We keep losing rack orders because we have nothing to tidy the patch cords. I'd like you to design a 2U cable management panel with a cover, for installers fitting out data halls and office comms rooms. It goes on the front rails next to a patch panel or switch. Cords come in from above or below, run sideways and leave somewhere else, and some go through to the back of the rack, plug and all (plugs up to 15 x 15 mm). Nobody should have to thread a plug to lay a cord in from the front. Plan for 48 cords of 6 mm, 5 kg with their hanging ends, never forced tighter than a 25 mm bend. Installers will mount it either way up.

It has to fit a standard 19-inch rack (EIA-310 / IEC 60297): panel 482.6 x 88.1 mm, M6 screws in cage nuts, hole columns 465.1 mm apart and rows 76.2 mm apart, 450 mm clear between the posts. Keep it inside its own 88.9 mm of rack height, loaded, cover on or off, and within 80 mm in front of the rails so doors shut. Max 1 kg. The cover must come off and go on by hand with the neighbours in place, at 70 N or less, and must not rattle or shift more than 1 mm sideways. The 5 kg must leave no permanent bend, and neither must a 1 kg tug on anything a cord can snag. Buyers want a non-combustible body. It's indoors and dry.

We'll sell about 30,000 a year, and it should cost us no more than 9 dollars, boxed. We're a general sheet-metal firm with lasers, turret punches, presses, brakes, roll forming, welding and a paint line. We also have regular suppliers for tooling, mouldings, extrusions, castings and hardware.

# The design

## What the cords ask for

The 48 cords weigh 5 kg with their hanging ends, so about 50 N rests on whichever wall is lower. Their section is 48 × 28.3 = 1,360 mm². A cord turning at a 25 mm inside radius needs 25 + 6 = 31 mm of room.

The panel may be mounted either way up, so both walls must be alike and each must carry the 50 N. A 1 kg tug puts 10 N on the free end of anything a cord can catch.

## Open the slots, then shut them

Cords must go in sideways, so the guides need open mouths toward the aisle. A cover then closes them.

| Layout | Verdict |
|---|---|
| Rings on a flat plate, separate cover | Many pieces to join, and the cover needs its own supports |
| Plastic fingers on a metal plate | Combustible, and a second material to join |
| Folded metal channel with fingers, hinged cover | Needs hinge parts; the open cover hangs in front of a neighbour's ports |
| Same channel, cover slid in endways | Needs about 436 mm of free space beside the rack |
| **Same channel, cover pushed straight on** | Two pieces, no fasteners, moves only toward the aisle |

The last one wins on cost and access. The back plate runs on past the walls to form the two ears, so nothing is joined.

## Channel, slots and fingers

The walls are 436 mm long, which leaves 23.3 mm for each ear. The screw centres lie 14.5 mm beyond the walls, so a driver gets in. The ear holes are 13 x 6.6 mm and give an M6 screw 3.5 mm each way across the rack.

The walls stand 2.55 mm inside the ears' edges. With the cover off, the cords make the lower wall's shoulder sag an estimated 1.05 mm. A wall only 0.55 mm in would then pass the 88.9 mm by about 0.2 mm, coat included. Folded a degree open, the same error that the catch allows for inward, it would stand out another 0.9 mm and touch a neighbouring standard panel, which stops 0.4 mm short of its own limit. The further 2 mm covers the 0.2 + 0.9 = 1.1 mm and leaves 0.9 mm for play at the screws and error in the estimated sag.

The channel is 81 mm high inside at the back plate and about 79 mm at the shoulder, 50 mm from the rails. That is roughly 3,900 mm², so the cords fill a third of it. Going out to the full 80 mm would add about 40 g and a longer lever on the fingers, for room nobody needs. I stop at 70 mm.

Each wall has 15 slots, 11 mm wide, at a pitch of 27.9 mm, which leaves 16 fingers 16.9 mm wide. If all 48 cords use one wall, three or four share a slot, or at most 24 mm of the 38 mm that the cover's rim leaves open.

One slot per port of a 24-port panel would leave fingers only 6.9 mm wide. Those would yield at about 6 N on the tip, below the 10 N tug. The wide finger sees 10 × 44.8 × 6 / (17.15 × 1²) = 157 MPa near the slot's round bottom, against a yield of 230 MPa. The DC01 grade alone doesn't guarantee that, so the duct's coil is ordered with it as a minimum.

Two openings of 155 x 25 mm lead to the rear. A 15 mm square plug measures 21 mm across its corners, so it passes. A 45 mm bridge between the openings keeps the two halves of the plate tied together.

## Sheet thickness

Steel is non-combustible, cheap in coil and springy enough. Aluminium would be lighter, but it costs more, and at a third of the stiffness it needs thicker sheet.

For the duct, 0.8 mm would raise the finger's 157 MPa to 245 MPa, past yield. At 1.2 mm the duct gains about 120 g, which takes the 890 g product over 1 kg. So the duct is 1 mm. The cover carries no cords and can be 0.8 mm.

## A catch made from the fingers themselves

The fingers bend inward at the shoulder to make room for the cover's edges inside the duct's height. The middle eight of each wall then turn outward at 25° as a lip, pass a ridge of 4 mm inside radius, and end in a tip sloping in at 35°. The cover's edge falls in a bevel to a nose and turns back in as a skirt. Its rim sits behind the ridge with 0.85 mm of overlap.

Folding is never exact, and a wall standing a degree in would let the cover rattle. So the walls are folded square and the cover holds each one 1.2° inward. The sloped lips then pull the cover's face down onto the tips.

To pass the rim, a ridge moves 0.85 + 60.5 × tan 1.2° = 2.1 mm. If the finger alone bent, from the slot bottom up, it would see 3 × 210,000 × 1 × 2.1 / (2 × 41²) ≈ 390 MPa and stay bent. The root strip and back plate must take at least 0.9 mm of the movement to keep it under 230 MPa, a share still to be worked out.

They are free to give in the middle of the duct but not beside the bolted ears. The four fingers at each end therefore have no lip. They rise 0.84 mm inside the rim when the wall is drawn in, about 0.7 mm once coated.

## Stopping the sideways slide

The lips hold the cover in depth and height, but not along the rack. Near each end of both cover edges, a window's metal is curled inward as an 8 mm lance. It enters a 9 mm notch in the end finger, open toward the aisle, so it doesn't hinder the push or pull. Four lances, placed symmetrically, let the cover fit either way round.

## Pieces and processes at 30,000 a year

| Piece | Material | Process | What it asks of the shape |
|---|---|---|---|
| Duct | DC01 steel, 1 mm, yield at least 230 MPa, powder-coated | Progressive die for the blank and the finger bends, then a press brake for the two walls | Slots run right through the bends; round reliefs at the wall ends; a mouth wide enough for a gooseneck punch |
| Cover | DC01 steel, 0.8 mm, powder-coated | Progressive die throughout | Windows run through the nose bend; skirt long enough to grip; blanks hang by their ends |

The cost aim decides this. The slots alone have over 3 m of edge per duct, about 100 km of laser cutting a year. Folding every bend on the brake would take at least eight strokes a duct; with the finger bends in the die it takes two. The walls stay on the brake because the closed channel would lock around a die block. Roll forming the cover would mean only 13 km a year, and the windows would still need punching.

Both pieces are brushed after the die, the duct while its walls are still flat, because cord jackets rub on these edges. Nothing is bought in. The M6 screws and cage nuts belong to the rack.

## Putting it together

1. Gauge the coated duct's ear holes and the width over its lips.
2. Set the cover on the tips, level with the duct's ends, and push it home.
3. Shake it, try to slide it, and box it.
4. On site, take off the cover, screw the duct to the rails, lay in the cords and push the cover on.

## Check against the brief

| Target | Verdict |
|---|---|
| Rack interface | Met: 482.6 x 88.1 mm, holes at 465.1 x 76.2 mm |
| Nothing between the posts | Met: all of it stands in front of the rails |
| Within 88.9 mm, cover on | Met empty: 88.1 mm over the ears, 81.8 mm over the cover; loaded, to be tested |
| Within 88.9 mm, cover off, loaded | Not shown yet: 41.5 + 0.1 coat + 0.3 screw play + 1.05 estimated sag + 0.9 for a wall a degree open = 43.85 mm from the middle, against 44.45 mm; the sag itself to be tested |
| Depth 80 mm | Met: 70 mm |
| Mass 1 kg | Met: 890 g, about 25 g of it coat |
| 48 cords, 25 mm bend | Met for room: a third full; the 31 mm turn fits the 49 mm between back plate and shoulder. To be tested where hanging cords turn over the slots' edges, which have no guide radius |
| Lay in from the front, either way up | Met: open slots, walls alike |
| Plugs to the rear | Met: 25 mm openings |
| 5 kg, no permanent bend | To be tested: the estimated local peak at the reliefs is about 230 MPa, right at yield, so first the 3 mm reliefs must be widened or a stronger coil ordered |
| 1 kg tug | Met at the finger's weakest section, 157 MPa against the 230 MPa that the coil is ordered to; end fingers beside the reliefs to be tested |
| Cover by hand, 70 N | To be tested: estimated 37 N empty, 57 N with a loaded wall. Missed with both walls a degree open: 57 + 37 × 1.06 / 2.1 ≈ 76 N, so the outward fold tolerance or the overlap must shrink. Flush neighbours leave the nose free to grip; one as deep leaves about 4 mm, and a grip for that is still to be worked out |
| No rattle | To be tested: the 1.2° draw covers walls up to 1° shut |
| Slide 1 mm | Met: 0.5 mm each way before coating |
| Non-combustible body | Met: steel under a thin coat |
| Indoors and dry | Met: both pieces powder-coated |
| 9 dollars | Not costed; two pieces, no fasteners, coil steel and dies serve it. Coil, die share, brake, coat and box must be priced before release |

Trade-offs remain:
- The catch relies wholly on the steel's spring, so the wall angle must be gauged on every batch.
- The plain end fingers clear the rim only if the wall's ends follow about two fifths of the inward draw. That needs checking on first parts; if they don't, the end fingers must be set further in.
- A flat finger will stay bent at about 15 N on its tip.

design.py (build123d, millimetres) builds the pieces and their assembly, and ends with product, the parts list, where each made piece names the folder of its shop programs. Its other words: bodies: what moves as one, the first standing still; joints: a tree, each at 0 in the pose drawn; holds_by: the pair that keeps a setting, or hand, or load; stops: copies that meet at the end of a range; followers: pushed along until they touch; order: each copy with the way it comes from, and how far; show: about six seconds of the product at work; stands: false if it is held, hung or bolted down; mounted: what a wall, door or bench holds; comes_out: pulls right out; limbs: a latch, tab or flap that bends as part of its piece; carries: the load of its use; yearly: how many are made in a year; spec: the ratings, loads, sizes and flows of such a product; tools: tool points with their payload.

FILE: design.py
"""2U finger duct with a snap-on cover, lying on its back: x runs across the rack, z toward the aisle."""
from math import cos, radians, sin

from build123d import *


DUCT_T, COVER_T = 1, 0.8  # sheet
BEND_R = 1  # inside
CORNER_R = 1  # finger tips, notches and cover corners
DEPTH = 70

# Ears: EIA-310 19-inch panel, 2U, for M6 screws
PANEL_W, PANEL_H = 482.6, 88.1
HOLES_X, HOLES_Y = 465.1, 76.2
HOLE_L, HOLE_W = 13, 6.6
EAR_R = 2
RELIEF_W, RELIEF_L = 3, 5  # round bend relief, where the wall's load enters the ear

# Duct; a lean is measured from upright, + outward
DUCT_L, DUCT_H = 436, 83  # lower than the ears, so that a loaded wall can sag within 2U
PRELOAD = 1.2  # degrees that the cover draws each wall in; without it they stand square
OPENING_L, OPENING_W, OPENING_PITCH = 155, 25, 200
SLOTS, SLOT_W, SLOT_Z = 15, 11, 20
SHOULDER_Z, SHOULDER_LEAN = 50, -30
LIPS = 8  # the middle fingers of a wall, where it springs best, grip the cover
LIP_L, LIP_LEAN, RIDGE_R, TIP_LEAN = 5.6, 25, 4, -35  # the lip holds the rim, the tip leads it in
NECK_L, NIB_L = 8, 4  # the outer fingers, which the ears stiffen, rise clear of the cover
NOTCH_W, NOTCH_Z = 9, 60  # in each end finger, for a lance of the cover
PITCH = (DUCT_L + SLOT_W) / (SLOTS + 1)
FINGER_W = PITCH - SLOT_W
LIPS_X = LIPS / 2 * PITCH  # middle of the slot beyond the last lip
END_X = (DUCT_L - FINGER_W) / 2  # middle of the end finger
GIVE = 1  # degrees that the snap may bend a wall further

# Cover
COVER_L, FACE_H = 436, 69
BEVEL_L, BEVEL_LEAN = 9, 135
SKIRT_L, SKIRT_LEAN = 6, 210
WINDOW_L, WINDOW_R = 10, 0.4
WINDOW_UP, WINDOW_DOWN = 2.8, 3.4  # from the nose, along bevel and skirt
LANCE_W = 8  # the window's metal stays on the skirt, and is curled in
LANCE_AT, LANCE_L, LANCE_R = 2.3, 2.6, 0.5  # its root below the nose, its first leg, the bend between
PULL = 11


def way(lean):
    return Vector(sin(radians(lean)), cos(radians(lean)))


def meet(p, p_lean, q, q_lean):
    """Where two leaning lines cross."""
    across = way(q_lean + 90)
    return p + way(p_lean) * (q - p).dot(across) / way(p_lean).dot(across)


# Corners (y, z) of the sheet's middle plane, from the centre line outward
EAVE = Vector(FACE_H / 2, DEPTH - COVER_T / 2)
NOSE = EAVE + way(BEVEL_LEAN) * BEVEL_L
RIM = NOSE + way(SKIRT_LEAN) * SKIRT_L
COVER = [Vector(0, EAVE.Y), EAVE, NOSE, RIM]
HEEL = NOSE + way(SKIRT_LEAN) * LANCE_AT
KINK = HEEL - way(BEVEL_LEAN) * LANCE_L  # the nose's bend runs on through the lance
LANCE = [RIM, HEEL, KINK, KINK - way(2 * BEVEL_LEAN - SKIRT_LEAN) * WINDOW_UP]

# The rim's inner edge bears on the lips, which draw the face down onto the tips
ON_LIP = RIM + way(SKIRT_LEAN + 90) * COVER_T / 2 + way(LIP_LEAN - 90) * DUCT_T / 2
ON_TIP = Vector(0, DEPTH - COVER_T) + way(TIP_LEAN - 90) * DUCT_T / 2
ROOT = Vector((DUCT_H - DUCT_T) / 2, DUCT_T / 2)
SHOULDER = meet(ROOT, -PRELOAD, Vector(0, SHOULDER_Z), 90)
GROOVE = meet(SHOULDER, SHOULDER_LEAN, ON_LIP, LIP_LEAN)
RIDGE = GROOVE + way(LIP_LEAN) * LIP_L
TIP = meet(RIDGE, TIP_LEAN, ON_TIP, 90)
KNEE = GROOVE + way(0) * NECK_L
NIB = KNEE + way(TIP_LEAN) * NIB_L
WALL = [Vector(0, ROOT.Y), ROOT, SHOULDER, GROOVE]
LIPPED, PLAIN = WALL + [RIDGE, TIP], WALL + [KNEE, NIB]
COVER_RADII, LANCE_RADII = [BEND_R] * 2, [LANCE_R, BEND_R]
LIPPED_RADII, PLAIN_RADII = [BEND_R] * 3 + [RIDGE_R], [BEND_R] * 4


def section(corners, radii, t):
    """The sheet's section through these corners, with these inside radii."""
    with BuildSketch() as sheet:
        with BuildLine():
            FilletPolyline(corners, radius=[r + t / 2 for r in radii])
        trace(line_width=t)
    return sheet.sketch


def leg_plane(corner, lean):
    """The middle plane of a leg, at one of its corners."""
    normal = way(lean - 90)
    return Plane((0, corner.X, corner.Y), x_dir=(1, 0, 0), z_dir=(0, normal.X, normal.Y))


def end_corners(piece, *ends):
    """The edges that cross the sheet's thickness at the ends of these legs."""
    return piece.edges().filter_by(lambda e: Vector(e.center().Y, e.center().Z) in ends)


def make_duct():
    with BuildPart() as duct:
        # One quarter: back plate and wall, with lipped fingers in the middle and plain ones toward the ear
        with BuildSketch(Plane.YZ):
            add(section(LIPPED, LIPPED_RADII, DUCT_T))
        extrude(amount=LIPS_X)
        with BuildSketch(Plane.YZ.offset(LIPS_X)):
            add(section(PLAIN, PLAIN_RADII, DUCT_T))
        extrude(amount=DUCT_L / 2 - LIPS_X)

        # Cable slots, and the end finger's notch
        with BuildSketch(Plane.XZ):
            with Locations((0, SLOT_Z + DEPTH / 2)), GridLocations(PITCH, 0, SLOTS, 1):
                SlotOverall(DEPTH, SLOT_W, rotation=90)
            with Locations((END_X, NOTCH_Z + DEPTH / 2)):
                RectangleRounded(NOTCH_W, DEPTH, CORNER_R)
        extrude(amount=-PANEL_H, mode=Mode.SUBTRACT)
        fillet(end_corners(duct, TIP, NIB), CORNER_R)
        mirror(about=Plane.XZ)

        # Ear
        with BuildSketch() as ear:
            with Locations((DUCT_L / 2, 0)):
                Rectangle((PANEL_W - DUCT_L) / 2, PANEL_H, align=(Align.MIN, Align.CENTER))
            with Locations(((DUCT_L + RELIEF_W) / 2, 0)), GridLocations(0, PANEL_H, 1, 2):
                SlotOverall(2 * RELIEF_L, RELIEF_W, rotation=90, mode=Mode.SUBTRACT)
            fillet(ear.vertices().group_by(Axis.X)[-1], EAR_R)
            with Locations((HOLES_X / 2, 0)), GridLocations(0, HOLES_Y, 1, 2):
                SlotOverall(HOLE_L, HOLE_W, mode=Mode.SUBTRACT)
        extrude(amount=DUCT_T)
        mirror(about=Plane.YZ)

        # Openings to the rear of the rack
        with BuildSketch():
            with GridLocations(OPENING_PITCH, 0, 2, 1):
                SlotOverall(OPENING_L, OPENING_W)
        extrude(amount=DUCT_T, mode=Mode.SUBTRACT)
    return duct.part


def make_cover():
    with BuildPart() as cover:
        # One half: face, bevel and skirt
        with BuildSketch(Plane.YZ):
            add(section(COVER, COVER_RADII, COVER_T))
        extrude(amount=COVER_L / 2, both=True)
        fillet(end_corners(cover, RIM), CORNER_R)

        # Windows, whose lances stand in the end fingers' notches and stop the cover sliding
        for lean, reach in ((BEVEL_LEAN, WINDOW_UP), (SKIRT_LEAN, WINDOW_DOWN)):
            with BuildSketch(leg_plane(NOSE, lean)):
                with GridLocations(2 * END_X, 0, 2, 1):
                    RectangleRounded(WINDOW_L, 2 * reach, WINDOW_R)
            extrude(amount=COVER_T, both=True, mode=Mode.SUBTRACT)
        with BuildSketch(Plane.YZ.offset(-END_X), Plane.YZ.offset(END_X)):
            add(section(LANCE, LANCE_RADII, COVER_T))
        extrude(amount=LANCE_W / 2, both=True)
        mirror(about=Plane.XZ)
    return cover.part


if __name__ == "__main__":
    assembly = Compound(children=[
        Location() * make_duct(),  # Duct-1
        Location() * make_cover(),  # Cover-1
    ])

ROOT_Z = BEND_R + DUCT_T
WALLS = {"near wall": -1, "far wall": 1}
product = {
    "name": "2U cable manager with cover",
    "yearly": 30000,
    "pieces": {
        "Duct": {"folder": "duct", "material": "steel DC01", "finish": "#323437 paint"},
        "Cover": {"folder": "cover", "material": "steel DC01", "finish": "#323437 paint"},
    },
    "bodies": {"duct": ["Duct-1"], "cover": ["Cover-1"]},
    "limbs": [{"name": wall, "of": "Duct-1", "at": [0, side * ROOT.X, ROOT_Z], "axis": [side, 0, 0], "range": [0, GIVE],
               "box": [[-PANEL_W / 2, min(0, side * PANEL_H), ROOT_Z], [PANEL_W / 2, max(0, side * PANEL_H), DEPTH]]}
              for wall, side in WALLS.items()],
    "followers": [{"joint": wall, "between": [wall, "Cover-1"], "toward": -1} for wall in WALLS],
    # The cover has no hinge: it is pulled straight off by hand, and pushed straight on, either way up
    "joints": [{"name": "pull", "type": "slide", "on": "duct", "moves": "cover", "at": [0, 0, DEPTH], "axis": [0, 0, 1],
                "range": [0, PULL], "comes_out": True, "holds_by": ["Cover-1", "Duct-1"]}],
    "stops": [{"joint": "pull", "at": 0, "between": ["Cover-1", "far wall"]}],
    "order": [{"put": ["Duct-1"]}, {"put": ["Cover-1"], "from": [0, 0, 1], "travel": 2 * PULL}],
    "show": [{"move": {"pull": lift}, "seconds": 1.5} for lift in (PULL, 0, PULL, 0)],
    "carries": [{"on": ["Duct-1"], "newtons": 50, "way": [0, -1, 0]}],  # the cords; -y is down in the rack
    "stands": False,
    "mounted": ["Duct-1"],
    "spec": {"size": [PANEL_W, PANEL_H, DEPTH], "grams": 890, "mates": [["Duct-1", "rack 19 2U"]],
             # This is the cover's swap; the duct takes a driver for the rack's screws
             "swap": {"pull": [0, 0, 1], "grip": "Cover-1", "release": "far wall", "tools": False}},
}
